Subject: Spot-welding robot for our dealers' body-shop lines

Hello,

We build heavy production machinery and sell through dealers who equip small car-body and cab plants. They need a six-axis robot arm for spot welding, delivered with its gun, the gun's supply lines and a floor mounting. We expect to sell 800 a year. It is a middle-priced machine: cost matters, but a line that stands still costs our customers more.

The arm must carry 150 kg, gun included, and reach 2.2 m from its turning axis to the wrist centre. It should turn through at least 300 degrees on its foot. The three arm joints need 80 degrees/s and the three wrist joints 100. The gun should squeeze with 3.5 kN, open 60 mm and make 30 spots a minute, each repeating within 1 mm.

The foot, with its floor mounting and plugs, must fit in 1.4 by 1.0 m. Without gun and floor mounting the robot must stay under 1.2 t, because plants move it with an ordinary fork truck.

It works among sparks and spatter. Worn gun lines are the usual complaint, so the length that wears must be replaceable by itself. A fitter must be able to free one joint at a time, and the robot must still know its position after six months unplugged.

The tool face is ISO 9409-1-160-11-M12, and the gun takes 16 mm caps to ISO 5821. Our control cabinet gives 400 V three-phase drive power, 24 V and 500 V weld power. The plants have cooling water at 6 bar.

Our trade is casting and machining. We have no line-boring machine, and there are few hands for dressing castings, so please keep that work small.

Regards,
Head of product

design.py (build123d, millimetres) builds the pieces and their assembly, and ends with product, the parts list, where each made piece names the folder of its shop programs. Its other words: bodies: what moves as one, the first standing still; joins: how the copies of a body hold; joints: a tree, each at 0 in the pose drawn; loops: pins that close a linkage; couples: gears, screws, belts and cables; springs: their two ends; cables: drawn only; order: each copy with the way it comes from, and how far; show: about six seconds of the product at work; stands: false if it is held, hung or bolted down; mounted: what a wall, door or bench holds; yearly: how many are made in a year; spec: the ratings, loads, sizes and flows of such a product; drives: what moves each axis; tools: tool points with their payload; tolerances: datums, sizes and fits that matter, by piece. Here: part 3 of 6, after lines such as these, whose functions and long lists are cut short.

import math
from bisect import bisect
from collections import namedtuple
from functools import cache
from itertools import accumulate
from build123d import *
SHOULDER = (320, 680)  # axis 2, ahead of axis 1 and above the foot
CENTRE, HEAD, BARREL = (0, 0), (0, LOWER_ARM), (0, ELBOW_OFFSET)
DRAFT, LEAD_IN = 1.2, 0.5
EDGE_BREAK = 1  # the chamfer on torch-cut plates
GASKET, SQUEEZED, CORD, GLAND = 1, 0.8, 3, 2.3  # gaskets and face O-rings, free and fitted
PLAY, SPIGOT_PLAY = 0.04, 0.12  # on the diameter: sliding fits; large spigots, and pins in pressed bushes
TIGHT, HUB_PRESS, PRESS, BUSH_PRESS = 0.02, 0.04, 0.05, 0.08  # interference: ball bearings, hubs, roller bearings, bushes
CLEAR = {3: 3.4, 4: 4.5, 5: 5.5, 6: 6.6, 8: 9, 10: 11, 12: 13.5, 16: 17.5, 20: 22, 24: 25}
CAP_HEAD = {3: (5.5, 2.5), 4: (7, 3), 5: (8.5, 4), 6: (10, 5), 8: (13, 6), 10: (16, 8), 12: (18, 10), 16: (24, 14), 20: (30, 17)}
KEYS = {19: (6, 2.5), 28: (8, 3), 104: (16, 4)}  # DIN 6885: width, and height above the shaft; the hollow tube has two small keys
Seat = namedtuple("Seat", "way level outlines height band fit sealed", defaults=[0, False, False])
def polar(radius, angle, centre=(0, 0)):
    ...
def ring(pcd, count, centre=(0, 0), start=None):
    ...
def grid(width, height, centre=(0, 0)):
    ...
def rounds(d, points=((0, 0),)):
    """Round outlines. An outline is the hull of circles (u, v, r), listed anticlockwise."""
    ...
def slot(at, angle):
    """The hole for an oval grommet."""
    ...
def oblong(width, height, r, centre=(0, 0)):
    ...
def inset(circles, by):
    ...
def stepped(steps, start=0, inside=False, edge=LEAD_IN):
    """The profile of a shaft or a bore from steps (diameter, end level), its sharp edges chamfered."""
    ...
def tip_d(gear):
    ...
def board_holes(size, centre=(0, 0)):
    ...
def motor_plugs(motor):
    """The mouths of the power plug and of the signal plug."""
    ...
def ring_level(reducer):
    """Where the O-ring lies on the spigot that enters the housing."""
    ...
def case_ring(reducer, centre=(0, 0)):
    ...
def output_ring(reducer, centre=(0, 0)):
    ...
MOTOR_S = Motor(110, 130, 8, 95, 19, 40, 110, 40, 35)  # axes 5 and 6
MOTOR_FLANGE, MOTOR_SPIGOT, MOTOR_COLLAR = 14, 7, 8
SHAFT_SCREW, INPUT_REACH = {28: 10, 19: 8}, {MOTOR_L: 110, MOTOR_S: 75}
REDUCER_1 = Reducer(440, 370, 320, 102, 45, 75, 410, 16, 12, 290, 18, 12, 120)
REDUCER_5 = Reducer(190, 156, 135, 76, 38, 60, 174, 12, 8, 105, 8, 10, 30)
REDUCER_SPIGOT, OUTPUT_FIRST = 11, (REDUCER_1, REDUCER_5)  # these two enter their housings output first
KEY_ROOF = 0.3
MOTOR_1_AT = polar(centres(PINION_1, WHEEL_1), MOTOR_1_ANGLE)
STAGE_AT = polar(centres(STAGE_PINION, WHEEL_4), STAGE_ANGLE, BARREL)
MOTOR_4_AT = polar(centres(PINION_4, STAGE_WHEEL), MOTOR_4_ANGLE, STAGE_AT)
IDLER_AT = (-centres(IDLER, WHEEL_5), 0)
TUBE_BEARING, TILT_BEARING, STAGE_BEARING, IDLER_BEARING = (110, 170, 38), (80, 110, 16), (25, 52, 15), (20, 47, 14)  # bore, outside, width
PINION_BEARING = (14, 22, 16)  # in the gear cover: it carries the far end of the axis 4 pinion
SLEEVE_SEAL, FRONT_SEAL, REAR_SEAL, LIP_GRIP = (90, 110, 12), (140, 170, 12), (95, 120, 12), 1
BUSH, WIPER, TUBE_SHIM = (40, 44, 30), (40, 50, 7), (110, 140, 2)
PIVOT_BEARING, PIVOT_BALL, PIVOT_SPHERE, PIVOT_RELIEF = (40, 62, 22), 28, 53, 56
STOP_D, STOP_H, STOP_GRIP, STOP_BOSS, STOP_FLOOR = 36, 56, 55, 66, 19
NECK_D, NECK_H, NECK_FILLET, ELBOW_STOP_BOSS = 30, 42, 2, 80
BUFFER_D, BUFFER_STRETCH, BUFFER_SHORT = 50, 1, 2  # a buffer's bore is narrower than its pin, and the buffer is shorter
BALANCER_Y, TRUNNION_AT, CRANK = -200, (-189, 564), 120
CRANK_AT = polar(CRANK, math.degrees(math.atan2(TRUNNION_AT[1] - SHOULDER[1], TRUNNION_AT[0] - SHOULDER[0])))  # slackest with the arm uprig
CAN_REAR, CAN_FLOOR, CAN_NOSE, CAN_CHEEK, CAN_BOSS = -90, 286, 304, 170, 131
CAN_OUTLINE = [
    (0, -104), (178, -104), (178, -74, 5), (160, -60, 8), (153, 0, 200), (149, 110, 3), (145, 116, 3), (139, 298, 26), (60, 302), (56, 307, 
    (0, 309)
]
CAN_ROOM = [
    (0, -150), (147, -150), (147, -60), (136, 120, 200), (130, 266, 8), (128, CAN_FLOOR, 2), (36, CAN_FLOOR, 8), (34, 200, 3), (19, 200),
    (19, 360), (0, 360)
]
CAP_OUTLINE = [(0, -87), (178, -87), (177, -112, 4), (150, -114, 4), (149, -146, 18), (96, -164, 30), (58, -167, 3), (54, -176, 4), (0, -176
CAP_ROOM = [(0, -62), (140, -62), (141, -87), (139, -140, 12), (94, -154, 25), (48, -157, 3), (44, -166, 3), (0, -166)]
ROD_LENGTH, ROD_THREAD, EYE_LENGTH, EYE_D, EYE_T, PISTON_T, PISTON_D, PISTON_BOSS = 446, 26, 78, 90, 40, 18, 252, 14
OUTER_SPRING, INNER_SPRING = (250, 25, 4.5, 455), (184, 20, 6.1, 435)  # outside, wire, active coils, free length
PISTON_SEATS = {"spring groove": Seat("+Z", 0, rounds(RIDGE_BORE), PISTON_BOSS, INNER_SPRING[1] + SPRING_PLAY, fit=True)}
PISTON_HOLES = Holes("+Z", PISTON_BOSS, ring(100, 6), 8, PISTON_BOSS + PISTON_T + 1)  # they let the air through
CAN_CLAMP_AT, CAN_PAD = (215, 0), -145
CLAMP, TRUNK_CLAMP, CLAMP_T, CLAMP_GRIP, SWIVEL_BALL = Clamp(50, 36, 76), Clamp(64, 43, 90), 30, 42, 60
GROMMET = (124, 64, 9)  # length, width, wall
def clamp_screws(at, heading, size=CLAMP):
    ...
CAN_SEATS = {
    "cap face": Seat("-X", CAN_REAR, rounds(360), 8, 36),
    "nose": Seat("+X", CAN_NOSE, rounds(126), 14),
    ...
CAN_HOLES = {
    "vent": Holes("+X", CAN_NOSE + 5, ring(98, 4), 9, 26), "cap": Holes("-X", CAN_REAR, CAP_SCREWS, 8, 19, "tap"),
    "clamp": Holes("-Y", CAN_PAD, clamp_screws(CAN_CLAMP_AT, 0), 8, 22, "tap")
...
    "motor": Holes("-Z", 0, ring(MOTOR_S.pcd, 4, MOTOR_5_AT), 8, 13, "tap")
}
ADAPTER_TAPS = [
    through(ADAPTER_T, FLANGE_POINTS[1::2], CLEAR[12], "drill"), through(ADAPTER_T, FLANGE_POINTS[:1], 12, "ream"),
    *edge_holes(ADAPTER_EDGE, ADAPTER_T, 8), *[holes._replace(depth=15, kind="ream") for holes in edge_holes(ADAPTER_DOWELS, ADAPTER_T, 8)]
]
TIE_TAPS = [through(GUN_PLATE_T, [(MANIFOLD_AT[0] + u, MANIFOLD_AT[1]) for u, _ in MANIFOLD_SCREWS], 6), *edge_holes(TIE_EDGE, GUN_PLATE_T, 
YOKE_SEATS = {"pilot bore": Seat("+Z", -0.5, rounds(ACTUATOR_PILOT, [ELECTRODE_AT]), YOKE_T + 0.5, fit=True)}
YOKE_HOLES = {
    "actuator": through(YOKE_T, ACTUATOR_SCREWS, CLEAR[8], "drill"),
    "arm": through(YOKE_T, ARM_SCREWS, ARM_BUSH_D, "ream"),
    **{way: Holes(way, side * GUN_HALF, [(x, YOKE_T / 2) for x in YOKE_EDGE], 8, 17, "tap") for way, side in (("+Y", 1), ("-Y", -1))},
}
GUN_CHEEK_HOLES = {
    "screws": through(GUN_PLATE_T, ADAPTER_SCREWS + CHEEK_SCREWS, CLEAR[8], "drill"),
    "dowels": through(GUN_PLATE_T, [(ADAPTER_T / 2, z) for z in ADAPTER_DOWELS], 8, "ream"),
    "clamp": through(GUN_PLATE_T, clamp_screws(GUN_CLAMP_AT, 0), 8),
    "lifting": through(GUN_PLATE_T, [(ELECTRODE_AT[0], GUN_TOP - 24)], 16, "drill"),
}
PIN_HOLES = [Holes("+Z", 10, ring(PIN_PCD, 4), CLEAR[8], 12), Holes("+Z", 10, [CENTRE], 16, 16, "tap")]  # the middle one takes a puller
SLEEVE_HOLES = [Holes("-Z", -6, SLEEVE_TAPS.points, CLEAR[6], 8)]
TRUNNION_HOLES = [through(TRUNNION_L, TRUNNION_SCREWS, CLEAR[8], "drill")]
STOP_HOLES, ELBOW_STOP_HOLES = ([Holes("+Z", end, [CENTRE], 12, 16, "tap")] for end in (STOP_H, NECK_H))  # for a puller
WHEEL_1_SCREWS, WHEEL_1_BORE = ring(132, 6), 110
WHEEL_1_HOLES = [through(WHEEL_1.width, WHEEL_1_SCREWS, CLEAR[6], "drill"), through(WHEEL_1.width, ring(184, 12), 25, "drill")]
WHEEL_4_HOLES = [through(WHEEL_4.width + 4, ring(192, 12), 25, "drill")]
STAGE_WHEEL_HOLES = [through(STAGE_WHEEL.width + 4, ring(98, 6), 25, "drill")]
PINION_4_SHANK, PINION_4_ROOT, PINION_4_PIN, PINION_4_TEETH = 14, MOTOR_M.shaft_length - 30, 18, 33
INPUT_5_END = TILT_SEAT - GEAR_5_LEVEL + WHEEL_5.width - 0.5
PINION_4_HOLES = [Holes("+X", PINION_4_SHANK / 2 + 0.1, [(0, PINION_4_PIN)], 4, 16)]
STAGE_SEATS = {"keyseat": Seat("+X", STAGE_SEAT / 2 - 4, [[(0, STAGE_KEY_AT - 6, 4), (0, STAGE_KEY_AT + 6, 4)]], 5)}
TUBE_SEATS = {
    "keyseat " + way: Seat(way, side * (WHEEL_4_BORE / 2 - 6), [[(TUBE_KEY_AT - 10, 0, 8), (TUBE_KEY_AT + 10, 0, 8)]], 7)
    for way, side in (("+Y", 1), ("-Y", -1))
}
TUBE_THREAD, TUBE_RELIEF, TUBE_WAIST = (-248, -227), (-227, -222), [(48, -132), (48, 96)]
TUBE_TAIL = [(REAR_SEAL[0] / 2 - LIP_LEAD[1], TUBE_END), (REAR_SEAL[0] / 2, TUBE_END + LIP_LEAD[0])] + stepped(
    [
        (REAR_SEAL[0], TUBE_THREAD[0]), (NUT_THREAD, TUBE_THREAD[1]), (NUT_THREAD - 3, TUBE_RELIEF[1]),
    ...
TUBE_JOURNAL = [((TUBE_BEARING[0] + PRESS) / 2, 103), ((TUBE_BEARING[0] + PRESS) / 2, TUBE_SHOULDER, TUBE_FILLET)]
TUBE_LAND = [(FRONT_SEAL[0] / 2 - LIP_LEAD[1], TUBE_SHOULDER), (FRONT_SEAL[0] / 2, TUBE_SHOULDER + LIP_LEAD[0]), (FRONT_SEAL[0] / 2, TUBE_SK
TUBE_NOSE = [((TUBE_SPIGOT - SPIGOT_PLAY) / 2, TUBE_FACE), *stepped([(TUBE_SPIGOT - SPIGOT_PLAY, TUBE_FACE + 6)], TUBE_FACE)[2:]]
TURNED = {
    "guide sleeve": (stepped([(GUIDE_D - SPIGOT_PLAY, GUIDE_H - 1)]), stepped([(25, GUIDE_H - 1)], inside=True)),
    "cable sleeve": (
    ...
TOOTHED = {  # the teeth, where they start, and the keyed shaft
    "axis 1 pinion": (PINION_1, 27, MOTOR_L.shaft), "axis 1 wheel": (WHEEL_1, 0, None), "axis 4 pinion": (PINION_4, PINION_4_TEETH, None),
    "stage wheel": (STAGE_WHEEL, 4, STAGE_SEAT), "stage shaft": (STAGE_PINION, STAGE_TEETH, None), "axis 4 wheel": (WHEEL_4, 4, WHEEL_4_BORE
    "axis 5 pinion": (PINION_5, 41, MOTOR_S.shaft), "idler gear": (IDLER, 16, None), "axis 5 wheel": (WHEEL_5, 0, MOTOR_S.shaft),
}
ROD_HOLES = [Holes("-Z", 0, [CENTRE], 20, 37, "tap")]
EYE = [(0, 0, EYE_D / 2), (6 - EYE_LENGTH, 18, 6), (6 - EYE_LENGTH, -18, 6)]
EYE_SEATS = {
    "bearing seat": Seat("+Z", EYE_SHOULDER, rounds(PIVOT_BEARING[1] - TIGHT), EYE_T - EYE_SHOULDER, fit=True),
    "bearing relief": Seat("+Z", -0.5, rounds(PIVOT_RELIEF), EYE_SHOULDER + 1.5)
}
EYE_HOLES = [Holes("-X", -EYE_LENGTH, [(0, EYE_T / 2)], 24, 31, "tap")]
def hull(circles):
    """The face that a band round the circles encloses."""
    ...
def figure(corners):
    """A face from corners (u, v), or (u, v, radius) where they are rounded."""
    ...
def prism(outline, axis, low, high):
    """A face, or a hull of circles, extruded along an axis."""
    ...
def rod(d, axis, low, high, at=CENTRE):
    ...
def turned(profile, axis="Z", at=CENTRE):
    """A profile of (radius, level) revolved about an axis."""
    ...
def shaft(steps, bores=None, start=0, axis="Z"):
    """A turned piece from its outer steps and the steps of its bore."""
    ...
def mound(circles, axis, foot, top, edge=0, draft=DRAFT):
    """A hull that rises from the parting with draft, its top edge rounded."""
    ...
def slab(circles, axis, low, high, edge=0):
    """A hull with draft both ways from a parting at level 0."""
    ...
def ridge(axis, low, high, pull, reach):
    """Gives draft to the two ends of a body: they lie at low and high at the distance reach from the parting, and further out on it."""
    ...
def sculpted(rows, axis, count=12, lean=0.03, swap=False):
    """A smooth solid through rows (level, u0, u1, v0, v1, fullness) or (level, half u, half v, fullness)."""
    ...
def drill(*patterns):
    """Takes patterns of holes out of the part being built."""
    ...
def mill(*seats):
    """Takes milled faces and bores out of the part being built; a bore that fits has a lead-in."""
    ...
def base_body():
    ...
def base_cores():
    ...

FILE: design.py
def frame_body():
    with BuildPart() as body:
        add(slab(COLUMN, "Y", -COLUMN_HALF, COLUMN_HALF, 22))
        add(turned([(0, 16), (214, 16), (222, 70), (0, 70)], "Y", SHOULDER), mode=Mode.SUBTRACT)
        with BuildPart():
            add(slab(ARCH, "Y", -ARCH_HALF, ARCH_HALF, 10))
            add([mound(inset(ARCH_WINDOW, -2), "Y", side * 30, 0, draft=4) for side in (1, -1)], mode=Mode.SUBTRACT)
        fillet(body.edges(Select.NEW), 6)
        add(slab([(*TRUNNION_AT, 54)], "Y", ARCH_FACE - 3, ARCH_HALF + 3, 3))
        add(turned(BELL) & ridge("Z", 205.4, 400, "Y", 190))
        add([
            mound(oblong(*BELL_RIB[:2], 6, (x, BELL_RIB_LEVEL)), "Y", side * (y - 40), side * (y + BELL_RIB[2]), 3)
            for x, y in BELL_RIBS for side in (1, -1)
        ])
        add(rod(BELL_HUB, "Z", 150, 210) & ridge("Z", TURNTABLE - BELL_RIM - 2, 400, "Y", 170))
        add(rod(STOP_BOSS, "Z", 240, 320, (STOP_1, 0)) & ridge("Z", FRAME_HOLES["stop pin"].level - 3, 400, "Y", 40))
        add(turned(RING, "Y", SHOULDER))
        add([half for at in BUFFERS_2 for half in slab([(*at, STOP_BOSS / 2)], "Y", RING_RIM - 4, RING_RIM + STOP_GRIP + STOP_FLOOR, 3)])
        add(slab([(*RING_CLIP_AT, 14)], "Y", -14, RING_CLIP_LEVEL + 3, 2))
        add(slab([(*TRUNK_CLIP_AT, 11)], "Y", -14, TRUNK_CLIP_LEVEL + 3, 2))
        add(slab(BEAM, "Y", BEAM_NEAR - 3, BEAM_FAR + 3))
        add(slab(MOTOR_LOBE, "Y", -30, MOTOR_1_AT[1] + 96, 6))
    return body.part


def frame_cores():
    with BuildPart() as gear_room:
        add(turned(BELL_ROOM) & ridge("Z", 130, 385, "Y", 190))
        add([rod(68, "Z", 271, 310, MOTOR_1_AT), rod(26, "Z", 261, 272, MOTOR_1_AT)])
        add(rod(22, "Z", 311, 330, FRAME_HOLES["motor 1"].points[3]), mode=Mode.SUBTRACT)
    with BuildPart() as reducer_room:
        add(turned(RING_ROOM, "Y", SHOULDER))
        add([rod(STOP_BOSS - 4, "Y", RING[0][1], 10, at) for at in BUFFERS_2], mode=Mode.SUBTRACT)
    with BuildPart() as bay:
        add(slab(inset(COLUMN, FRAME_WALL), "Y", FRAME_WALL - COLUMN_HALF, COLUMN_HALF - FRAME_WALL, 12))
        add(
            [
                rod(478, "Y", -60, 60, SHOULDER), turned([(0, 200), (186, 200), (186, 270), (150, 322), (0, 345)]),
                rod(STOP_BOSS - 2, "Z", 240, FRAME_HOLES["stop pin"].level + STOP_GRIP + STOP_FLOOR, (STOP_1, 0)),
                rod(STOP_BOSS, "Y", -60, 60, BUFFERS_2[1])
            ],
            mode=Mode.SUBTRACT
        )
        add(mound(BAY_WINDOW, "Y", 30, COLUMN_HALF + 60))
    return [gear_room.part, reducer_room.part, bay.part]


def lower_arm_body():
    with BuildPart() as body:
        add(sculpted([(*row, ARM_FULL) for row in ARM_ROWS], "Z", 34, swap=True))
        add(turned(ARM_HUB, "Y") & ridge("Y", -300, HUB_FACE + 8.5, "X", 150))
        add(turned(ARM_HEAD, "Y", HEAD) & ridge("Y", -400, HEAD_FACE + 9, "X", 160))
        fillet(body.edges(Select.NEW), 6)
    return body.part


def lower_arm_cores():
    rows = [(z, y0 + ARM_WALL, y1 - ARM_WALL, x0 + ARM_WALL + 1, x1 - ARM_WALL - 1, ARM_FULL) for z, y0, y1, x0, x1 in ARM_ROWS[4:-1]]
    with BuildPart() as room:
        add(sculpted(rows, "Z", 20, swap=True))
        add(prism(FOOT_ROOM, "Y", -268, -156))
        # hub, head web, and bosses behind the stop pins and the pads
        add(
            [rod(290, "Y", -150, -90), rod(290, "Y", HEAD_WEB - 3, -150, HEAD), prism([(*CRANK_AT, 68), (-190, 130, 44)], "Y", -300, -100)],
            mode=Mode.SUBTRACT
        )
        add(
            [
                rod(d, "Y", holes.level - holes.depth - STOP_FLOOR, -100, holes.points[0])
                for d, holes in zip((STOP_BOSS, ELBOW_STOP_BOSS), ARM_STOPS.values())
            ],
            mode=Mode.SUBTRACT
        )
        add(prism(FEED_PAD, "X", ARM_STOPS["shoulder stop"].points[0][0], 160), mode=Mode.SUBTRACT)
        add(
            [prism([(*at, 17) for at in pair], "Y", -300, ARM_OUTER + 14) for pair in (ARM_BRACKET_SCREWS, SPARE_SCREWS)],
            mode=Mode.SUBTRACT
        )
        add(turned(HEAD_RECESS, "Y", HEAD) & ridge("Y", -332, 0, "X", 120))
        add(turned(HEAD_ROOM, "Y", HEAD))
        add(mound(CORE_HOLE, "X", -40, -210))
        add(prism(inset(HARNESS_SLOT, -12), "Y", SLOT_FACE - SLOT_WALL, -140), mode=Mode.SUBTRACT)
        add(prism(inset(HARNESS_SLOT, 3), "Y", -200, -100) & ridge("Y", -300, -125, "X", 30))
        add(prism(figure(EYE_SLOT), "Y", BALANCER_Y - EYE_T / 2 - 3, BALANCER_Y + EYE_T / 2 + 3))
        add(turned([(0, -50), (92, -50), (92, -141, 12), (0, -141)], "Y") & ridge("Y", -300, -56, "X", 100))
    return [room.part]


def elbow_housing_body():
    with BuildPart() as body:
        add(turned(BARREL_OUTLINE, "X", BARREL) & ridge("X", -300, BARREL_NOSE + 3, "Y", 105))
        add(prism(GEAR_CASE, "X", -250, -140) & ridge("X", CASE_FACE - 3, -164, "Y", 280))
        fillet(body.edges(Select.NEW), 12)
        add(slab([(*CENTRE, DRUM_R)], "Y", DRUM_SEAT - 4, MOTOR_3_PAD + 3, 3))
        fillet(body.edges(Select.NEW), 6)
        for x, z in BUFFERS_3:
            add(slab([(x, z, ELBOW_STOP_BOSS / 2 + 2), (0.9 * x, 0.9 * z, ELBOW_STOP_BOSS / 2 + 3)], "Y", ELBOW_STOPS.level - 3, 6, 3))
            fillet(body.edges(Select.NEW), 4)
        add(prism(MOTOR_4_BOSS, "X", -180, -140) & ridge("X", -200, MOTOR_4_PAD + 3, "Y", 280))
        add(slab(BARREL_RIB, "Y", -7, 7, 3))
    return body.part


def elbow_housing_cores():
    with BuildPart() as barrel:
        add(turned(BARREL_ROOM, "X", BARREL))
        add(
            [
                rod(298, "Y", -100, -50), rod(246, "Y", -100, -26), rod(ELBOW_STOP_BOSS, "Y", -100, -58, BUFFERS_3[0]),
                rod(18, "Z", 276, 300, BARREL_CLIP_AT)
            ],
            mode=Mode.SUBTRACT
        )
        add([prism(inset(GEAR_CASE, CASE_RIM), "X", -280, CASE_FLOOR - 3), prism(inset(GEAR_CASE, -10), "X", -290, CASE_FACE - 3)])
        add(ridge("X", -275, 220, "Y", 280), mode=Mode.INTERSECT)
    drum = turned(
        [
            (0, -140), (119, -140), (121, -96), (121, -83), (113, -77, 3), (113, -36, 4), (86, -34, 4), (80, -8, 8), (33, -8), (33, 11),
            (31, 60), (0, 60)
        ],
        "Y"
    )
    return [barrel.part, drum]


def wrist_fork_body():
    with BuildPart() as body:
        add(prism(FORK, "Y", -180, 180) & ridge("Y", -FORK_HALF - 3, FORK_HALF + 3, "Z", 126))
        add(sculpted(FORK_NECK, "X") & ridge("X", FORK_FACE - 3, 0, "Z", 110))
        fillet(body.edges(Select.NEW), 12)
        add(mound([(*HATCH_AT, HATCH_D / 2 + 4)], "Z", 100, HATCH_LEVEL + 3))
        fillet(body.edges(Select.NEW), 6)
        add([mound(oblong(400, 2 * FORK_GAP + 6, 22, (THROAT + 197, 0)), "Z", side * 140, 0) for side in (1, -1)], mode=Mode.SUBTRACT)
    return body.part


def wrist_fork_cores():
    with BuildPart() as core:
        add(sculpted(FORK_NECK_ROOM, "X") & ridge("X", FORK_FACE - 50, 0, "Z", 110))
        add(prism(oblong(202, 226, 14), "X", -300, THROAT - 9))
        add([prism(inset(MOTOR_WINDOW, 3), "Y", -140, 0), prism(inset(MOTOR_WINDOW, -2), "Y", 0, 140)])
        for side in (-1, 1):
            add(prism(inset(FORK, FORK_RIM), "Y", *sorted((side * (FORK_FLOOR + 3), side * 215))) & ridge("Y", -205, 205, "Z", 126))
        add(rod(2 * (FORK[0][2] - FORK_RIM) + 4, "Y", REDUCER_5_FACE - 3, -FORK_FLOOR), mode=Mode.SUBTRACT)
        add([rod(REDUCER_5.body - 6, "Y", -150, 0), rod(TILT_BEARING[1] - 10, "Y", 0, 140)])
        add(rod(IDLER_POST_D + 10, "Y", IDLER_PAD - 3, -FORK_FLOOR, IDLER_AT), mode=Mode.SUBTRACT)
        add(mound([(*HATCH_AT, HATCH_BORE / 2)], "Z", 100, HATCH_LEVEL + 40))
    return [core.part]


def tilt_housing_body():
    with BuildPart() as body:
        add(sculpted(TILT_ROWS, "X") & ridge("X", TILT_REAR - 3, TILT_NOSE + 3, "Z", 90))
        add(rod(142, "Y", -110, 110) & ridge("Y", -TILT_HALF - 3, TILT_HALF + 3, "Z", 75))
    return body.part


def tilt_housing_cores():
    with BuildPart() as core:
        add(sculpted(TILT_ROOM, "X"))
        add(rod(124, "Y", -TILT_HALF, -71), mode=Mode.SUBTRACT)
        add(turned([(0, 70), (26, 70), (26, 102), (53, 102, 3), (61, 108, 3), (61, 190), (0, 190)], "X"))
        add(rod(TRUNNION_BORE, "Y", 60, 140))
        add(ridge("X", -112, 180, "Z", 90), mode=Mode.INTERSECT)
    return [core.part]


def balancer_housing_body():
    with BuildPart() as body:
        add(turned(CAN_OUTLINE, "X") & ridge("X", CAN_REAR - 1.7, 400, "Z", 180))
        add(
            turned([(0, -180), (47, -180), (49, -165), (69, -132), (69, 132), (49, 165), (47, 180), (0, 180)], "Y")
            & ridge("Y", -CAN_CHEEK - 3, CAN_CHEEK + 3, "Z", 45)
        )
        fillet(body.edges(Select.NEW), 8)
        add(
            prism(oblong(44, 108, 14, (CAN_CLAMP_AT[0], 0)), "Y", -160, -100) & ridge("Y", -148, 0, "Z", 54)
            & ridge("X", CAN_CLAMP_AT[0] - 20, CAN_CLAMP_AT[0] + 20, "Z", 54)
        )
        fillet(body.edges(Select.NEW), 3)
    return body.part


def balancer_housing_cores():
    with BuildPart() as core:
        add(turned(CAN_ROOM, "X") & ridge("X", -142, 352, "Z", 150))
        add([rod(92, "Y", *sorted((side * CAN_BOSS, side * 160))) for side in (1, -1)], mode=Mode.SUBTRACT)
    return [core.part]


def gear_cover_body():
    with BuildPart() as body:
        add(mound(GEAR_CASE, "X", COVER_FACE + 3, COVER_BACK, 7))
        add([mound([boss], "X", COVER_FLOOR, COVER_FLOOR - 23, 6) for boss in ((*STAGE_AT, 38), (*MOTOR_4_AT, 22))])
        fillet(body.edges(Select.NEW), 6)
        # the guard round the lines where they enter the tube
        add(turned(
            [
                (0, COVER_FLOOR), (GUARD_R + 12, COVER_FLOOR), (GUARD_R + 11, -280, 5), (GUARD_R, -284, 4), (GUARD_R - 3, GUARD_END, 2.5),
                (GUARD_R - 9, GUARD_END, 2.5), (GUARD_R - 12, -274, 6), (0, -274)
            ],
            "X", BARREL
        ))
        fillet(body.edges(Select.NEW), 3)
    return body.part


def hollow(circles, axis, parting, floor, edge):
    """The core of a cover, with its print beyond the parting."""
    with BuildPart() as core:
        add([mound(circles, axis, parting, floor, edge, 2), mound(circles, axis, parting, parting - math.copysign(25, floor - parting))])
    return [core.part]


def gear_cover_cores():
    return hollow(inset(GEAR_CASE, CASE_RIM), "X", COVER_FACE + 3, COVER_FLOOR, 3)


def side_cover_body():
    with BuildPart() as body:
        add(mound(FORK, "Z", -3, SIDE_COVER_H, 28))
    return body.part


def side_cover_cores():
    with BuildPart() as core:
        add(cover_room())
        add(mound([(*SIDE_COVER_HOLES["plug"].points[0], 12)], "Z", SIDE_COVER_H - 3, SIDE_COVER_H - 16, 3), mode=Mode.SUBTRACT)
    return [core.part]


def outlet_frame():
    return Pos(OUTLET_AT) * Rot(0, OUTLET_TILT, 0)


def hose_cover_body():
    with BuildPart() as hood:
        add(mound(oblong(220, 88, 10, (OUTLET_AT[0] - 40, OUTLET_AT[1])), "Z", SIDE_COVER_H - 2, 130))
        add(outlet_frame() * prism(oblong(200, 120, 4, (59, 0)), "Z", -200, 3), mode=Mode.INTERSECT)
        fillet(hood.edges().sort_by(SortBy.LENGTH).filter_by(lambda edge: edge.center().Z > SIDE_COVER_H)[-2:], 8)
    with BuildPart() as body:
        add(side_cover_body())
        add([hood.part, mound(oblong(40, 108, 10, REEL_AT), "Z", SIDE_COVER_H - 2, REEL_PAD + 3)])
        fillet(body.edges(Select.NEW), 2.5)
    return body.part


def cover_room():
    return hollow(inset(FORK, FORK_RIM), "Z", -3, SIDE_COVER_H - SIDE_COVER_WALL, 10)


def hose_cover_cores():
    with BuildPart() as core:
        add(cover_room())
        add(outlet_frame() * turned([(0, -11), (30, -11, 3), (32, -60), (32, -110), (0, -110)]) & prism(FORK, "Z", 20, 130))
        add([mound([(*at, 12)], "Z", SIDE_COVER_H - 3, REEL_PAD - 26, 3) for at in HOSE_COVER_HOLES["reel"].points], mode=Mode.SUBTRACT)
    return [core.part]


def tilt_cover_body():
    with BuildPart() as body:
        add(mound(TILT_COVER, "Z", -3, TILT_COVER_H, 24))
    return body.part


def tilt_cover_cores():
    return hollow(TILT_COVER_ROOM, "Z", -3, TILT_COVER_H - 6, 12)


def balancer_cap_body():
    return turned(CAP_OUTLINE, "X")


def balancer_cap_cores():
    return [turned(CAP_ROOM, "X")]


def machined(body, cores, seats, holes):
    """A casting: its body less its cores, then milled, drilled and tapped."""
    with BuildPart() as part:
        add(body)
        if cores:
            add(cores, mode=Mode.SUBTRACT)
        mill(*seats.values())
        drill(*holes.values())
    return part.part


def make_base():
    return machined(base_body(), base_cores(), BASE_SEATS, BASE_HOLES)


def make_frame():
    return machined(frame_body(), frame_cores(), FRAME_SEATS, FRAME_HOLES)


def make_lower_arm():
    return machined(lower_arm_body(), lower_arm_cores(), ARM_SEATS, ARM_HOLES)


def make_elbow_housing():
    return machined(elbow_housing_body(), elbow_housing_cores(), ELBOW_SEATS, ELBOW_HOLES | ELBOW_ZEROS)

def make_wrist_fork():
    return machined(wrist_fork_body(), wrist_fork_cores(), FORK_SEATS, FORK_HOLES)


def make_tilt_housing():
    return machined(tilt_housing_body(), tilt_housing_cores(), TILT_SEATS, TILT_HOLES)


def make_balancer_housing():
    return machined(balancer_housing_body(), balancer_housing_cores(), CAN_SEATS, CAN_HOLES)


def make_balancer_cap():
    return machined(balancer_cap_body(), balancer_cap_cores(), CAP_SEATS, CAP_HOLES)


def make_gear_cover():
    return machined(gear_cover_body(), gear_cover_cores(), GEAR_COVER_SEATS, GEAR_COVER_HOLES)


def make_side_cover():
    return machined(side_cover_body(), side_cover_cores(), SIDE_COVER_SEATS, SIDE_COVER_HOLES)


def make_hose_cover():
    with BuildPart() as part:
        add(machined(hose_cover_body(), hose_cover_cores(), HOSE_COVER_SEATS, HOSE_COVER_HOLES))
        with Locations(outlet_frame()):
            mill(*OUTLET_SEATS.values())
            drill(OUTLET_HOLES)
    return part.part


def make_tilt_cover():
    return machined(tilt_cover_body(), tilt_cover_cores(), TILT_COVER_SEATS, TILT_COVER_HOLES)


def make_arm_tube():
    with BuildPart() as part:
        add(turned(
            [
                *TUBE_TAIL, *TUBE_WAIST, *TUBE_JOURNAL, *TUBE_LAND, *TUBE_SKIN, *TUBE_FLANGE, *TUBE_NOSE,
                (TUBE_ROOM[-1][0], TUBE_NOSE[-1][1]), *TUBE_ROOM[::-1], (TUBE_ROOM[0][0], TUBE_END)
            ],
            "X"
        ))
        mill(*TUBE_SEATS.values())
        drill(*TUBE_HOLES.values())
    return part.part


# ================================================================ turned pieces
def lathe_piece(name, holes=(), seats=None, axis="Z"):
    outer, inner = TURNED[name]
    with BuildPart() as part:
        add(turned(outer + (inner or [(0, outer[0][1]), (0, outer[-1][1])])[::-1], axis))
        if seats:
            mill(*seats.values())
        if holes:
            drill(*holes)
    return part.part


def make_guide_sleeve():
    return lathe_piece("guide sleeve")


def make_cable_sleeve():
    return lathe_piece("cable sleeve", SLEEVE_HOLES)


def make_stop_pin():
    return lathe_piece("stop pin", STOP_HOLES)


def make_elbow_stop_pin():
    return lathe_piece("elbow stop pin", ELBOW_STOP_HOLES)


def make_insulating_bush():
    return lathe_piece("insulating bush")


def make_trunnion_pin():
    return lathe_piece("trunnion pin", PIN_HOLES)


def make_crank_pin():
    return lathe_piece("crank pin", PIN_HOLES)


def make_piston_rod():
    return lathe_piece("piston rod", ROD_HOLES)


def make_piston():
    return lathe_piece("piston", [PISTON_HOLES], PISTON_SEATS)


def make_spring_seat():
    return lathe_piece("spring seat")


def make_idler_post():
    return lathe_piece("idler post")


def make_wrist_trunnion():
    return lathe_piece("wrist trunnion", TRUNNION_HOLES)


def make_tool_flange():
    return lathe_piece("tool flange", FLANGE_HOLES.values(), FLANGE_BORES, "X")


def make_gun_spacer():
    return lathe_piece("gun spacer", SPACER_HOLES.values(), SPACER_SEATS, "X")


def make_electrode_holder():
    return lathe_piece("electrode holder", HOLDER_HOLES.values(), HOLDER_SEATS)


def make_electrode_shank():
    return lathe_piece("electrode shank", seats=SHANK_SEATS)


def spring(outside, wire):
    with BuildPart() as part:
        with BuildSketch():
            Circle(outside / 2)
            Circle(outside / 2 - wire, mode=Mode.SUBTRACT)
        extrude(amount=SPRING_FITTED)
    return part.part


def make_outer_spring():
    return spring(*OUTER_SPRING[:2])


def make_inner_spring():
    return spring(*INNER_SPRING[:2])


# ================================================================ gears
def toothed(gear):
    """The outline of involute teeth of 20 degrees, with a tooth on +x."""
    pressure, pitch = math.radians(20), gear.module * gear.teeth / 2
    base, root, tip = pitch * math.cos(pressure), pitch + gear.module * (gear.shift - 1.25), tip_d(gear) / 2 + 0.1
    thick = gear.module * (math.pi / 2 + 2 * gear.shift * math.tan(pressure)) - gear.backlash

    def flank(r, tooth, side):
        roll = math.acos(min(base / r, 1))
        return polar(r, 360 * tooth / gear.teeth + side * math.degrees(thick / (2 * pitch) + math.tan(pressure) - pressure - math.tan(roll) + roll))

    foot, edges = max(base, root), []
    shares = ((0, 0.04, 0.15), (0.15, 0.3, 0.5), (0.5, 0.75, 1)) if gear.teeth < 20 else ((0, 0.5, 1),)  # a small pinion's flank takes three arcs
    for k in range(gear.teeth):
        edges += [Edge.make_line(flank(tip, k, -1), flank(tip, k, 1)), Edge.make_line(flank(root, k, 1), flank(root, k + 1, -1))]
        for side in (1, -1):
            edges += [Edge.make_three_point_arc(*(flank(foot + share * (tip - foot), k, side) for share in arc)) for arc in shares]
            if foot > root:
                edges.append(Edge.make_line(flank(root, k, side), flank(foot, k, side)))
    return Wire(edges)


def gear_piece(name, holes=(), seats=None, keys=1):
    gear, start, keyed = TOOTHED[name]
    gaps = Face(Wire.make_circle(tip_d(gear)), [toothed(gear)])
    with BuildPart() as part:
        add(lathe_piece(name, holes, seats))
        if keyed:
            width, height = KEYS[keyed]
            with PolarLocations(0, keys):
                Box(keyed / 2 + height + KEY_ROOF, width, 200, align=(Align.MIN, Align.CENTER, Align.CENTER), mode=Mode.SUBTRACT)
        extrude(Pos(0, 0, start) * gaps, gear.width, dir=(0, 0, 1), mode=Mode.SUBTRACT)
    return part.part


def make_axis_1_pinion():
    return gear_piece("axis 1 pinion")


def make_axis_1_wheel():
    return gear_piece("axis 1 wheel", WHEEL_1_HOLES)


def make_axis_4_pinion():
    return gear_piece("axis 4 pinion", PINION_4_HOLES)


def make_stage_wheel():
    return gear_piece("stage wheel", STAGE_WHEEL_HOLES)


def make_stage_shaft():
    return gear_piece("stage shaft", seats=STAGE_SEATS)


def make_axis_4_wheel():
    return gear_piece("axis 4 wheel", WHEEL_4_HOLES, keys=2)


def make_axis_5_pinion():
    return gear_piece("axis 5 pinion")


def make_idler_gear():
    return gear_piece("idler gear")


def make_axis_5_wheel():
    return gear_piece("axis 5 wheel")


# ================================================================ flat pieces
def flat(outlines, thickness, cut=(), windows=(), holes=(), seats=None, broken=()):
    """A plate from outlines; cut: (diameter, points) that go with the outline; holes, seats and the edges at the levels broken are machined after."""
    with BuildPart() as part:
        with BuildSketch():
            for outline in outlines:
                add(hull(outline) if isinstance(outline, list) else outline)
            for window in windows:
                add(hull(window), mode=Mode.SUBTRACT)
            for d, points in cut:
                with Locations(*points):
                    Circle(d / 2, mode=Mode.SUBTRACT)
        extrude(amount=thickness)
        for level in broken:
            chamfer(part.edges().filter_by_position(Axis.Z, level - 0.1, level + 0.1), EDGE_BREAK)
        if seats:
            mill(*seats.values())
        if holes:
            drill(*holes)
    return part.part


def make_base_plate():
    return flat([PLATE], PLATE_T, holes=PLATE_HOLES.values(), seats=PLATE_SEATS, broken=[PLATE_T])


def make_base_lid():
    return flat([LID], LID_T, [(CLEAR[6], LID_SCREWS)], holes=LID_HOLES)


def make_lid_gasket():
    return flat([LID], GASKET, [(CLEAR[6], LID_SCREWS)], [LID_WINDOW])


def make_connector_panel():
    cut = [(CLEAR[6], PANEL_SCREWS), *[(shell.hole, [at]) for shell, at in PANEL_SHELLS], (COUPLING_THREAD + 0.5, WATER_AT), (8.4, BUTTONS)]
    return flat([PANEL], PANEL_T, cut, [oblong(*POWER_CUT_OUT, 2, SOCKETS["power"])], PANEL_TAPS)


def junction_plane():
    """Where the junction plate's wall starts, after the bend."""
    outside = JUNCTION_BEND_R + PANEL_T
    return Plane(Pos(JUNCTION_BEND_AT, 0, outside) * Rot(0, -90, 0) * Pos(0, 0, -outside))


def junction_foot():
    return flat([figure(JUNCTION_FOOT)], PANEL_T, [(CLEAR[8], clamp_screws(CENTRE, 0))])


def junction_wall(holes=()):
    cut = [(COUPLING_THREAD + 0.5, JUNCTION_WATER), *[(shell.hole, [at]) for shell, at in JUNCTION_SHELLS]]
    return flat([figure(JUNCTION_WALL)], PANEL_T, cut, holes=holes)


def make_junction_plate():
    with BuildPart() as part:
        add(junction_foot())
        revolve(part.faces().sort_by(Axis.X)[-1], Axis((JUNCTION_BEND_AT, 0, JUNCTION_BEND_R + PANEL_T), (0, -1, 0)), 90)
        add(junction_plane().location * junction_wall([JUNCTION_TAPS]))
    return part.part


def make_button_guard():
    """The brake buttons lie 4 below its face, where only a fingertip reaches them."""
    return flat([[(*at, 14) for at in BUTTON_GUARD_SCREWS]], BUTTON_GUARD_T, holes=BUTTON_GUARD_HOLES)


def make_panel_gasket():
    return flat([PANEL], GASKET, [(CLEAR[6], PANEL_SCREWS)], [PANEL_WINDOW])


def make_bay_cover():
    return flat([BAY], BAY_T, [(CLEAR[6], BAY_SCREWS)])


def make_trunnion_cheek():
    return flat([[(*BEAM_DOWELS[1], 24), (*BEAM_DOWELS[0], 24), (*TRUNNION_AT, 62)]], CHEEK_T, holes=CHEEK_HOLES.values(), seats=CHEEK_SEATS)


def make_rod_eye():
    return flat([EYE], EYE_T, holes=EYE_HOLES, seats=EYE_SEATS)


def wing_plane():
    """Where the pocket plate's wing starts, after the bend."""
    return Plane(Pos(POCKET_BEND_AT, 0, -POCKET_BEND_R) * Rot(0, POCKET_BEND, 0) * Pos(0, 0, POCKET_BEND_R))


def make_pocket_plate():
    with BuildPart() as part:
        add(flat([figure(POCKET_FOOT)], POCKET_PLATE_T, POCKET_FOOT_HOLES))
        revolve(part.faces().sort_by(Axis.X)[-1], Axis((POCKET_BEND_AT, 0, -POCKET_BEND_R), (0, 1, 0)), POCKET_BEND)
        add(wing_plane().location * flat([figure(POCKET_WING)], POCKET_PLATE_T, holes=POCKET_PLATE_HOLES))
    return part.part


def make_fork_pocket():
    with BuildPart() as part:
        with BuildSketch(Plane.YZ):
            RectangleRounded(POCKET[1], POCKET[2], 2 * POCKET_WALL)
            RectangleRounded(POCKET[1] - 2 * POCKET_WALL, POCKET[2] - 2 * POCKET_WALL, POCKET_WALL, mode=Mode.SUBTRACT)
        extrude(amount=POCKET[0] / 2, both=True)
        drill(*POCKET_HOLES)
    return part.part


def make_tail_bracket():
    return flat([[(*at, 14) for at in TAIL_SCREWS], [(*TAIL_SCREWS[0], 15), (*TAIL_TAPS[0].points[0], 15)]], BRACKET_T, holes=TAIL_TAPS)


def make_arm_bracket():
    return flat([oblong(184, 38, 10, (52, ARM_CLAMP_AT[1]))], BRACKET_T, holes=ARM_BRACKET_TAPS)


def make_elbow_bracket():
    rear, middle, front = ELBOW_BRACKET_SCREWS
    struts = [[(*a, 13), (*pad[0], 13)] for a, pad in zip((front, middle, rear), ELBOW_PADS)]
    return flat(
        [[(*at, 14) for at in ELBOW_BRACKET_SCREWS], *struts, *[[(*at, 17) for at in pad] for pad in ELBOW_PADS]], BRACKET_T,
        holes=ELBOW_BRACKET_TAPS
    )


def make_gear_cover_gasket():
    return flat([GEAR_CASE], GASKET, [(CLEAR[8], CASE_SCREWS + CASE_DOWELS)], [inset(GEAR_CASE, CASE_RIM)])


def make_side_cover_gasket():
    return flat([FORK], GASKET, [(CLEAR[6], SIDE_SCREWS)], [inset(FORK, FORK_RIM)])


def make_motor_plate():
    return flat([MOTOR_PLATE], MOTOR_PLATE_T, holes=MOTOR_PLATE_HOLES.values(), seats=MOTOR_PLATE_SEATS)


def make_wrist_hatch():
    return flat(rounds(HATCH_D), LID_T, [(CLEAR[6], ring(HATCH_PCD, 4))])


def make_hatch_gasket():
    return flat(rounds(HATCH_D), GASKET, [(CLEAR[6], ring(HATCH_PCD, 4))], rounds(HATCH_BORE))


def make_tilt_cover_gasket():
    return flat([TILT_COVER], GASKET, [(CLEAR[6], TILT_COVER_SCREWS)], [TILT_COVER_ROOM])


def make_gun_adapter():
    return flat(
        [figure(grid(2 * GUN_HALF, ADAPTER_TOP - GUN_BOTTOM, (0, (ADAPTER_TOP + GUN_BOTTOM) / 2)))], ADAPTER_T,
        [(FLANGE_BORE + 0.4, [CENTRE])], holes=ADAPTER_TAPS
    )


def make_gun_cheek():
    front, step = GUN_FRONT + GUN_PLATE_T, 32
    return flat(
        [figure([
            (0, GUN_BOTTOM, 4), (front, GUN_BOTTOM, 8), (front, GUN_TOP, 8), (step, GUN_TOP, 8), (step, ADAPTER_TOP, 8), (0, ADAPTER_TOP, 4)
        ])],
        GUN_PLATE_T, windows=[GUN_WINDOW], holes=GUN_CHEEK_HOLES.values()
    )


def make_gun_tie_plate():
    return flat(
        [figure(grid(2 * GUN_HALF, GUN_TOP - GUN_BOTTOM - 20, (0, (GUN_TOP + GUN_BOTTOM) / 2)))], GUN_PLATE_T,
        windows=[oblong(150, 220, 20, (0, -5))], holes=TIE_TAPS
    )


def make_gun_yoke():
    outline = figure(grid(GUN_FRONT - ADAPTER_T - 2, 2 * GUN_HALF, ((GUN_FRONT + ADAPTER_T) / 2, 0)))
    notch = [(x, y + 10 * (k < 2), r) for k, (x, y, r) in enumerate(inset(ARM_TERMINAL, -2))]
    return flat([outline], YOKE_T, windows=[inset(SHUNT_TERMINAL, -3), notch], holes=YOKE_HOLES.values(), seats=YOKE_SEATS)


def make_insulating_plate():
    return flat([oblong(GUN_ARM_T, 72, 2, (ELECTRODE_AT[0], 83))], INSULATION, [(ARM_BUSH_D + 0.5, ARM_SCREWS)])


def make_gun_arm():
    return flat([figure(GUN_ARM)], GUN_ARM_T, holes=GUN_ARM_HOLES.values(), seats=GUN_ARM_SEATS, broken=[0, GUN_ARM_T])


def make_measuring_board():
    return flat([oblong(*MEASURING_BOARD, 3)], BOARD_T, [(3.2, board_holes(MEASURING_BOARD))])


def make_brake_board():
    return flat([oblong(*BRAKE_BOARD, 3)], BOARD_T, [(3.2, board_holes(BRAKE_BOARD))])


# ================================================================ bought units
def motor_section(motor):
    """Eight-sided, so that a key reaches the flange's screws."""
    flats = motor.pcd - CAP_HEAD[motor.screw][0] - 8
    with BuildSketch() as sketch:
        Rectangle(motor.side - 6, motor.side - 6)
        Rectangle(flats, flats, rotation=45, mode=Mode.INTERSECT)
    return sketch.face()


def ring_groove(d, cord, level):
    return turned(grid(1.6 * cord, 1.35 * cord, (d / 2, level)))


def key_on(d, low, high, play=0):
    width, height = KEYS[d]
    return prism(figure(grid(2 * height + play, width + play, (d / 2, 0))), "Z", low, high)


def make_motor_stator(motor):
    """The flange's face is z = 0, and the shaft points to -z."""
    with BuildPart() as part:
        extrude(hull(oblong(motor.side, motor.side, motor.side / 9)), MOTOR_FLANGE)
        extrude(motor_section(motor), motor.stator)
        add(shaft([(motor.spigot - PLAY, 1)], start=-MOTOR_SPIGOT))
        add(ring_groove(motor.spigot, 2, -MOTOR_SPIGOT / 2), mode=Mode.SUBTRACT)
        add(
            [
                rod(motor.shaft + 6.06, "Z", -MOTOR_SPIGOT, 25), rod(motor.side / 2 + 1, "Z", 24.9, motor.stator - 17.9),
                rod(motor.shaft + 0.06, "Z", 25, motor.stator)
            ],
            mode=Mode.SUBTRACT
        )
        add([rod(CLEAR[motor.screw], "Z", 0, MOTOR_FLANGE, at) for at in ring(motor.pcd, 4)], mode=Mode.SUBTRACT)
    return part.part


def make_motor_rotor(motor):
    """Shaft, magnet drum, brake disc and resolver rotor."""
    tail = motor.stator + motor.brake
    with BuildPart() as part:
        add(shaft(
            [
                (motor.shaft, -MOTOR_COLLAR), (motor.shaft + 6, 25), (motor.side / 2, motor.stator - 18), (motor.shaft, motor.stator + 4),
                (motor.side * 0.6, motor.stator + 10), (motor.shaft, tail + 4), (30, tail + 20)
            ],
            start=-motor.shaft_length
        ))
        if motor.shaft in KEYS:
            add(key_on(motor.shaft, 2 - motor.shaft_length, -MOTOR_COLLAR - 4))
            add(rod(SHAFT_SCREW[motor.shaft], "Z", -motor.shaft_length, 22 - motor.shaft_length), mode=Mode.SUBTRACT)
        else:
            add(
                [rod(PINION_4_SHANK, "Z", -motor.shaft_length, -PINION_4_ROOT), rod(4, "X", -15, 15, (0, -PINION_4_ROOT - PINION_4_PIN))],
                mode=Mode.SUBTRACT
            )
    return part.part


def make_motor_brake(motor):
    with BuildPart() as part:
        add(prism(motor_section(motor), "Z", motor.stator, motor.stator + motor.brake))
        chamfer(part.edges().group_by(Axis.Z)[-1], 3)
        add(
            [
                rod(motor.side * 0.6 + 2, "Z", motor.stator, motor.stator + 10.3),
                rod(motor.shaft + 2, "Z", motor.stator, motor.stator + motor.brake)
            ],
            mode=Mode.SUBTRACT
        )
    return part.part

def make_motor_resolver(motor):
    """The end cap, with keyed plugs for power and brake, and for resolver and thermistor."""
    tail = motor.stator + motor.brake
    with BuildPart() as part:
        add(turned([(0, tail), (motor.side * 0.3, tail), (motor.side * 0.3, tail + motor.cap, 5), (0, tail + motor.cap)]))
        add([rod(d, "X", 0, x, (y, z)) for d, (x, y, z) in zip((motor.cap - 14, 16), motor_plugs(motor))])
        add(rod(31, "Z", tail, tail + 22), mode=Mode.SUBTRACT)
    return part.part


def make_reducer_case(reducer, tapped=False):
    """Pin ring and outer races. The output face is z = 0, and the motor's side is +z."""
    end = reducer.high + REDUCER_SPIGOT
    with BuildPart() as part:
        add(shaft([(reducer.body - SPIGOT_PLAY, reducer.low), (reducer.flange, reducer.high), (reducer.body - SPIGOT_PLAY, end)], start=9))
        add(
            [
                rod(reducer.carrier + PLAY, "Z", 0, end), rod(reducer.carrier + 8.06, "Z", reducer.low + 3.95, reducer.high - 3.95),
                ring_groove(reducer.body, 3, ring_level(reducer))
            ],
            mode=Mode.SUBTRACT
        )
        add(
            [
                rod(reducer.case_screw if tapped else CLEAR[reducer.case_screw], "Z", reducer.low, reducer.high, at)
                for at in case_ring(reducer)
            ],
            mode=Mode.SUBTRACT
        )
    return part.part


def make_drained_case():
    (_, y), = DRAIN_PORT.points
    race = REDUCER_1.high - 8
    ways = [rod(DRAIN_PORT.d, "Z", DRAIN_PORT.level - DRAIN_PORT.depth, DRAIN_PORT.level, (0, y)), rod(7, "Z", race - 4, DRAIN_PORT.level, (0, y))]
    return solid([make_reducer_case(REDUCER_1)], [*ways, rod(6, "Y", y, 0, (0, race))])


def make_reducer_carrier(reducer, bolted_through=False):
    """The carrier with its cranks, lobed discs and main bearings."""
    d = reducer.out_screw
    with BuildPart() as part:
        add(shaft(
            [
                (reducer.carrier - SPIGOT_PLAY, reducer.low + 4), (reducer.carrier + 8, reducer.high - 4),
                (reducer.carrier - PLAY, reducer.length)
            ],
            [(reducer.bore, reducer.length)]
        ))
        add(rod(reducer.bore + 6.1, "Z", 39.95, 50.05), mode=Mode.SUBTRACT)
        if bolted_through:
            with Locations(Plane.XY.offset(reducer.length)), Locations(*output_ring(reducer)):
                CounterBoreHole(CLEAR[d] / 2, CAP_HEAD[d][0] / 2 + 1, d + 1)
        else:
            add([rod(d, "Z", 0, 1.75 * d, at) for at in output_ring(reducer)], mode=Mode.SUBTRACT)
    return part.part


def make_hollow_carrier():
    """Its end wall centres the cable sleeve."""
    end = REDUCER_1.length
    with BuildPart() as part:
        add(make_reducer_carrier(REDUCER_1, bolted_through=True))
        add(rod(REDUCER_1.bore + 20, "Z", end - 15, end))
        mill(Seat("+Z", end - 16, rounds(SLEEVE_PILOT), 16 - GLAND, fit=True), SLEEVE_GLAND)
        add([rod(SLEEVE_TAPS.d, "Z", end - SLEEVE_TAPS.depth, end, at) for at in SLEEVE_TAPS.points], mode=Mode.SUBTRACT)
    return part.part


def make_centre_gear():
    seat, journal = TURNTABLE - WHEEL_1_LEVEL, REDUCER_1.bore - 0.06
    with BuildPart() as part:
        add(shaft(
            [(WHEEL_1_BORE - PLAY, seat), (150, seat + 18), (journal, 40), (REDUCER_1.bore + 6, 50), (journal, 84)], [(SLEEVE_D + 4, 84)],
            start=seat - 16
        ))
        add([rod(6, "Z", seat, seat + 14, at) for at in WHEEL_1_SCREWS], mode=Mode.SUBTRACT)
    return part.part


def make_input_gear(motor, reducer):
    """Sold with the reducer, and keyed on the motor's shaft: to DIN 6885, an h9 key in a D10 keyway."""
    end = -INPUT_REACH[motor]
    with BuildPart() as part:
        add(shaft(
            [(reducer.bore - 3, -MOTOR_COLLAR)],
            [(CLEAR[SHAFT_SCREW[motor.shaft]], -motor.shaft_length - 1), (motor.shaft + PLAY, -MOTOR_COLLAR)], start=end
        ))
        add(key_on(motor.shaft, -motor.shaft_length, 0, PLAY), mode=Mode.SUBTRACT)
    return part.part


def make_input_shaft():
    shoulder = TILT_SEAT - GEAR_5_LEVEL
    with BuildPart() as part:
        add(shaft([(REDUCER_5.bore - 0.06, 40), (REDUCER_5.bore + 6, 50), (REDUCER_5.bore - 0.06, shoulder), (MOTOR_S.shaft, INPUT_5_END)], start=20))
        add(key_on(MOTOR_S.shaft, shoulder, INPUT_5_END - 1))
        add(rod(8, "Z", INPUT_5_END - 18, INPUT_5_END), mode=Mode.SUBTRACT)
    return part.part


def make_bearing_ring(size, outer, taper=0, corner=LEAD_IN):
    bore, outside, width = size
    race = (bore + 0.32 * (outside - bore)) / 2 + taper
    with BuildPart() as part:
        if outer:
            add(turned([(race + 0.03, 0), *stepped([(outside, width)], edge=0.3), (race + taper + 0.03, width)]))
        else:
            add(turned([(race, 0), *stepped([(bore, width)], inside=True, edge=corner), (race + taper, width)]))
    return part.part


def make_tilt_bearing_ring(outer):
    bore, outside, width = TILT_BEARING
    with BuildPart() as part:
        add(make_bearing_ring(TILT_BEARING, outer))
        with Locations((0, 0, width / 2)):
            Torus((2 * bore + outside) / 6, 3 + outer / 10, mode=Mode.SUBTRACT if outer else Mode.ADD)
    return part.part


def make_pivot_outer_ring():
    _, outside, width = PIVOT_BEARING
    with BuildPart() as part:
        add(shaft([(outside, width)]))
        with Locations((0, 0, width / 2)):
            Sphere(PIVOT_SPHERE / 2 + PLAY, mode=Mode.SUBTRACT)
    return part.part


def make_pivot_inner_ring():
    bore, outside, _ = PIVOT_BEARING
    with BuildPart() as part:
        add(shaft([(outside, PIVOT_BALL)], [(bore, PIVOT_BALL)]))
        with Locations((0, 0, PIVOT_BALL / 2)):
            Sphere(PIVOT_SPHERE / 2, mode=Mode.INTERSECT)
    return part.part


def make_pinion_bearing():
    bore, outside, width = PINION_BEARING
    return shaft([(outside, width)], [(bore, width)])


def make_bush():
    return shaft([(BUSH[1] + BUSH_PRESS, BUSH[2])], [(BUSH[0], BUSH[2])])


def make_wiper():
    bore, outside, width = WIPER
    return turned([(bore / 2 + 1.5, 0), (outside / 2 + 0.1, 0), (outside / 2 + 0.1, width), (bore / 2 + 2, width), (bore / 2 + 0.6, width + 3), (bore / 2 - 0.2, width + 3)])


def make_lip_seal(size):
    bore, outside, width = size
    with BuildPart() as part:
        add(turned([
            (bore / 2 + 1, 0), (outside / 2 + 0.15, 0), (outside / 2 + 0.15, width), (outside / 2 - 2.5, width), (outside / 2 - 2.5, 3),
            (bore / 2 + 3.5, 3), (bore / 2 + 3, width - 1), (bore / 2 - LIP_GRIP, width - 1), (bore / 2 - LIP_GRIP, width - 4)
        ]))
    return part.part


def make_stage_cap():
    r, width = STAGE_CAP[0] / 2 + 0.15, STAGE_CAP[1]
    return turned([(r - 2, 0), (r - LEAD_IN, 0), (r, 1), (r, width), (0, width), (0, width - 2), (r - 2, width - 2)])


def make_o_ring(seat, cord):
    with BuildPart() as part:
        Torus(seat / 2 - 0.3 * cord, cord / 2)
    return part.part


def make_face_ring(seat):
    with BuildPart() as part:
        Torus(seat.outlines[0][0][2] - CORD / 2, CORD / 2)
    return part.part


def make_plate_ring():
    """A round O-ring, as it lies in the motor plate's groove."""
    path = hull(inset(MOTOR_PLATE_SEATS["gland"].outlines[0], CORD / 2 + 0.5)).outer_wire()
    with BuildPart() as part:
        with BuildSketch(Plane(path @ 0, z_dir=path % 0)):
            Circle(CORD / 2)
        sweep(path=path)
    return part.part


def make_cap_screw(d, length):
    head, key = CAP_HEAD[d]
    with BuildPart() as part:
        add(turned([
            (0, -length), (d / 2 - 0.4, -length), (d / 2, 0.4 - length), (d / 2, 0), (head / 2, 0), (head / 2, 0.9 * d),
            (head / 2 - 0.1 * d, d), (0, d)
        ]))
        with BuildSketch(Plane.XY.offset(d)):
            RegularPolygon(key / 2, 6, major_radius=False)
        extrude(amount=-0.55 * d, mode=Mode.SUBTRACT)
    return part.part


def hexagon(flats, low, high):
    with BuildPart() as part:
        with BuildSketch(Plane.XY.offset(low)):
            RegularPolygon(flats / 2, 6, major_radius=False)
        extrude(amount=high - low)
    return part.part


def solid(body, less=()):
    with BuildPart() as part:
        add(body)
        if less:
            add(less, mode=Mode.SUBTRACT)
    return part.part


def make_foot_bolt():
    return solid([hexagon(36, 0, 15), shaft([(24, 1)], start=-120)])


def make_levelling_screw():
    return solid([shaft([(20, 0)], start=-PLATE_T)], [hexagon(10, -12, 0)])


def make_washer(bore, outside, thickness):
    return solid([rod(outside, "Z", 0, thickness)], [rod(bore, "Z", 0, thickness)])


def make_dowel(d, length):
    return shaft([(d, length)])


def make_gun_dowel():
    return solid([make_dowel(8, 30)], [rod(5, "Z", 22, 30)])


def make_oil_plug():
    return solid([shaft([(10, 0)], start=-10)], [hexagon(5, -4, 0)])


def make_key(length, width, height):
    return prism([((width - length) / 2, 0, width / 2), ((length - width) / 2, 0, width / 2)], "Z", 0, height)


def make_lock_nut():
    with BuildPart() as part:
        add(shaft([(130, NUT_T)], [(NUT_THREAD, NUT_T)]))
        with PolarLocations(65, 4):
            Box(10, 12, 3 * NUT_T, mode=Mode.SUBTRACT)
    return part.part


def make_buffer(pin, length, corner=LEAD_IN):
    top = length - BUFFER_SHORT
    return turned([(BUFFER_D / 2, 0), (BUFFER_D / 2, top, 4), *stepped([(pin - BUFFER_STRETCH, top)], inside=True, edge=corner)[::-1]])


def make_edge_trim():
    """It grips the rim of the gear cover's guard, where the lines rub."""
    outer, inner = GUARD_R - 3, GUARD_R - 9
    return turned(
        [
            (outer + 0.2, GUARD_END + 12), (outer + 5, GUARD_END + 12, 2), (outer + 5, GUARD_END - 4, 5), (inner - 4, GUARD_END - 4, 5),
            (inner - 4, GUARD_END + 12, 2), (inner - 0.2, GUARD_END + 12), (inner, GUARD_END), (outer, GUARD_END)
        ],
        "X"
    )


def make_hose_clamp(size):
    with BuildPart() as part:
        add(prism(oblong(CLAMP_T, size.pitch + 22, 6), "Z", 0, CLAMP_GRIP))
        add(rod(2 * size.height - 2, "X", -CLAMP_T / 2, CLAMP_T / 2, (0, size.height)))
        add(rod(size.bore, "X", -CLAMP_T, CLAMP_T, (0, size.height)), mode=Mode.SUBTRACT)
        with Locations(Plane.XY.offset(2 * size.height)), Locations(*clamp_screws(CENTRE, 0, size)):
            CounterBoreHole(CLEAR[8] / 2, 7.5, 2 * size.height - CLAMP_GRIP)
    return part.part


def make_swivel_holder():
    with BuildPart() as part:
        add(make_hose_clamp(CLAMP))
        with Locations((0, 0, CLAMP.height)):
            Sphere(SWIVEL_BALL / 2 + PLAY, mode=Mode.SUBTRACT)
        add(turned([(0, -16), (33, -16), (29, -4), (29, 4), (33, 16), (0, 16)], "X", (0, CLAMP.height)), mode=Mode.SUBTRACT)
    return part.part


def make_swivel_ball():
    with BuildPart() as part:
        Sphere(SWIVEL_BALL / 2)
        Hole(CLAMP.bore / 2)
        Box(SWIVEL_BALL, SWIVEL_BALL, CLAMP_T, mode=Mode.INTERSECT)
    return part.part


def make_wrist_gland():
    """Its rubber insert seals round the sleeve and grips it, and its mouth flares."""
    r = CLAMP.bore / 2
    neck = turned([(r, 0), (r + 8, 0), (r + 8, 26), (r + 11, 28), (r + 11, GLAND_L, 2), (r + 5, GLAND_L, 2), (r, 26, 30)])
    flange = flat([oblong(GLAND_SIDE, GLAND_SIDE, 8)], GLAND_FLANGE, [(CLAMP.bore + 2, [CENTRE]), (CLEAR[6], OUTLET_HOLES.points)])
    return solid([neck, flange])


def make_retractor():
    x, _, z = ROPE_EXIT
    body = [
        prism(oblong(40, CLAMP.pitch + 22, 6), "Z", 0, REEL_FOOT), prism(oblong(30, 24, 4), "Z", 0, 20),
        turned([(0, -18), (REEL_D / 2, -18, 6), (REEL_D / 2, 18, 6), (0, 18)], "Y", (0, REEL_FOOT + 2 + REEL_D / 2)), rod(14, "X", 0, x, (0, z))
    ]
    return solid(body, [rod(CLEAR[8], "Z", 0, REEL_FOOT, at) for at in clamp_screws(CENTRE, 0)])


def make_clip(size):
    d, half = size.screw, size.width / 2
    strap = prism([(1.2 * d, size.tab / 2, 0.4 * size.tab), (*size.eye, 0.4 * size.tab)], "X", -half / 2, half / 2)
    return solid(
        [rod(3.5 * d, "Z", 0, size.tab), strap, rod(size.bore + 2 * size.tab, "X", -half, half, size.eye)],
        [rod(CLEAR[d], "Z", 0, size.tab), rod(size.bore, "X", -half, half, size.eye)]
    )


def make_sleeve_bush():
    """It lines a mouth of the cable sleeve, so that the harness bears on rounded plastic."""
    r, bore = (SLEEVE_BORE + BUSH_PRESS) / 2, SLEEVE_BUSH_BORE / 2
    return turned([(bore, -25, 2), (r - LEAD_IN, -25), (r, -23), (r, 0), (SLEEVE_D / 2 - 1, 0), (SLEEVE_D / 2 - 1, 5, 2), (bore, 5, 4.5)])


def make_grommet():
    hole, wall = slot(CENTRE, 0), GROMMET[2]
    lips = [prism(inset(hole, -5), "Z", level, level + 3) for level in (0, -wall - 3)]
    return solid([prism(hole, "Z", -wall, 0), *lips], [prism(inset(hole, 3), "Z", -wall - 3, 3)])
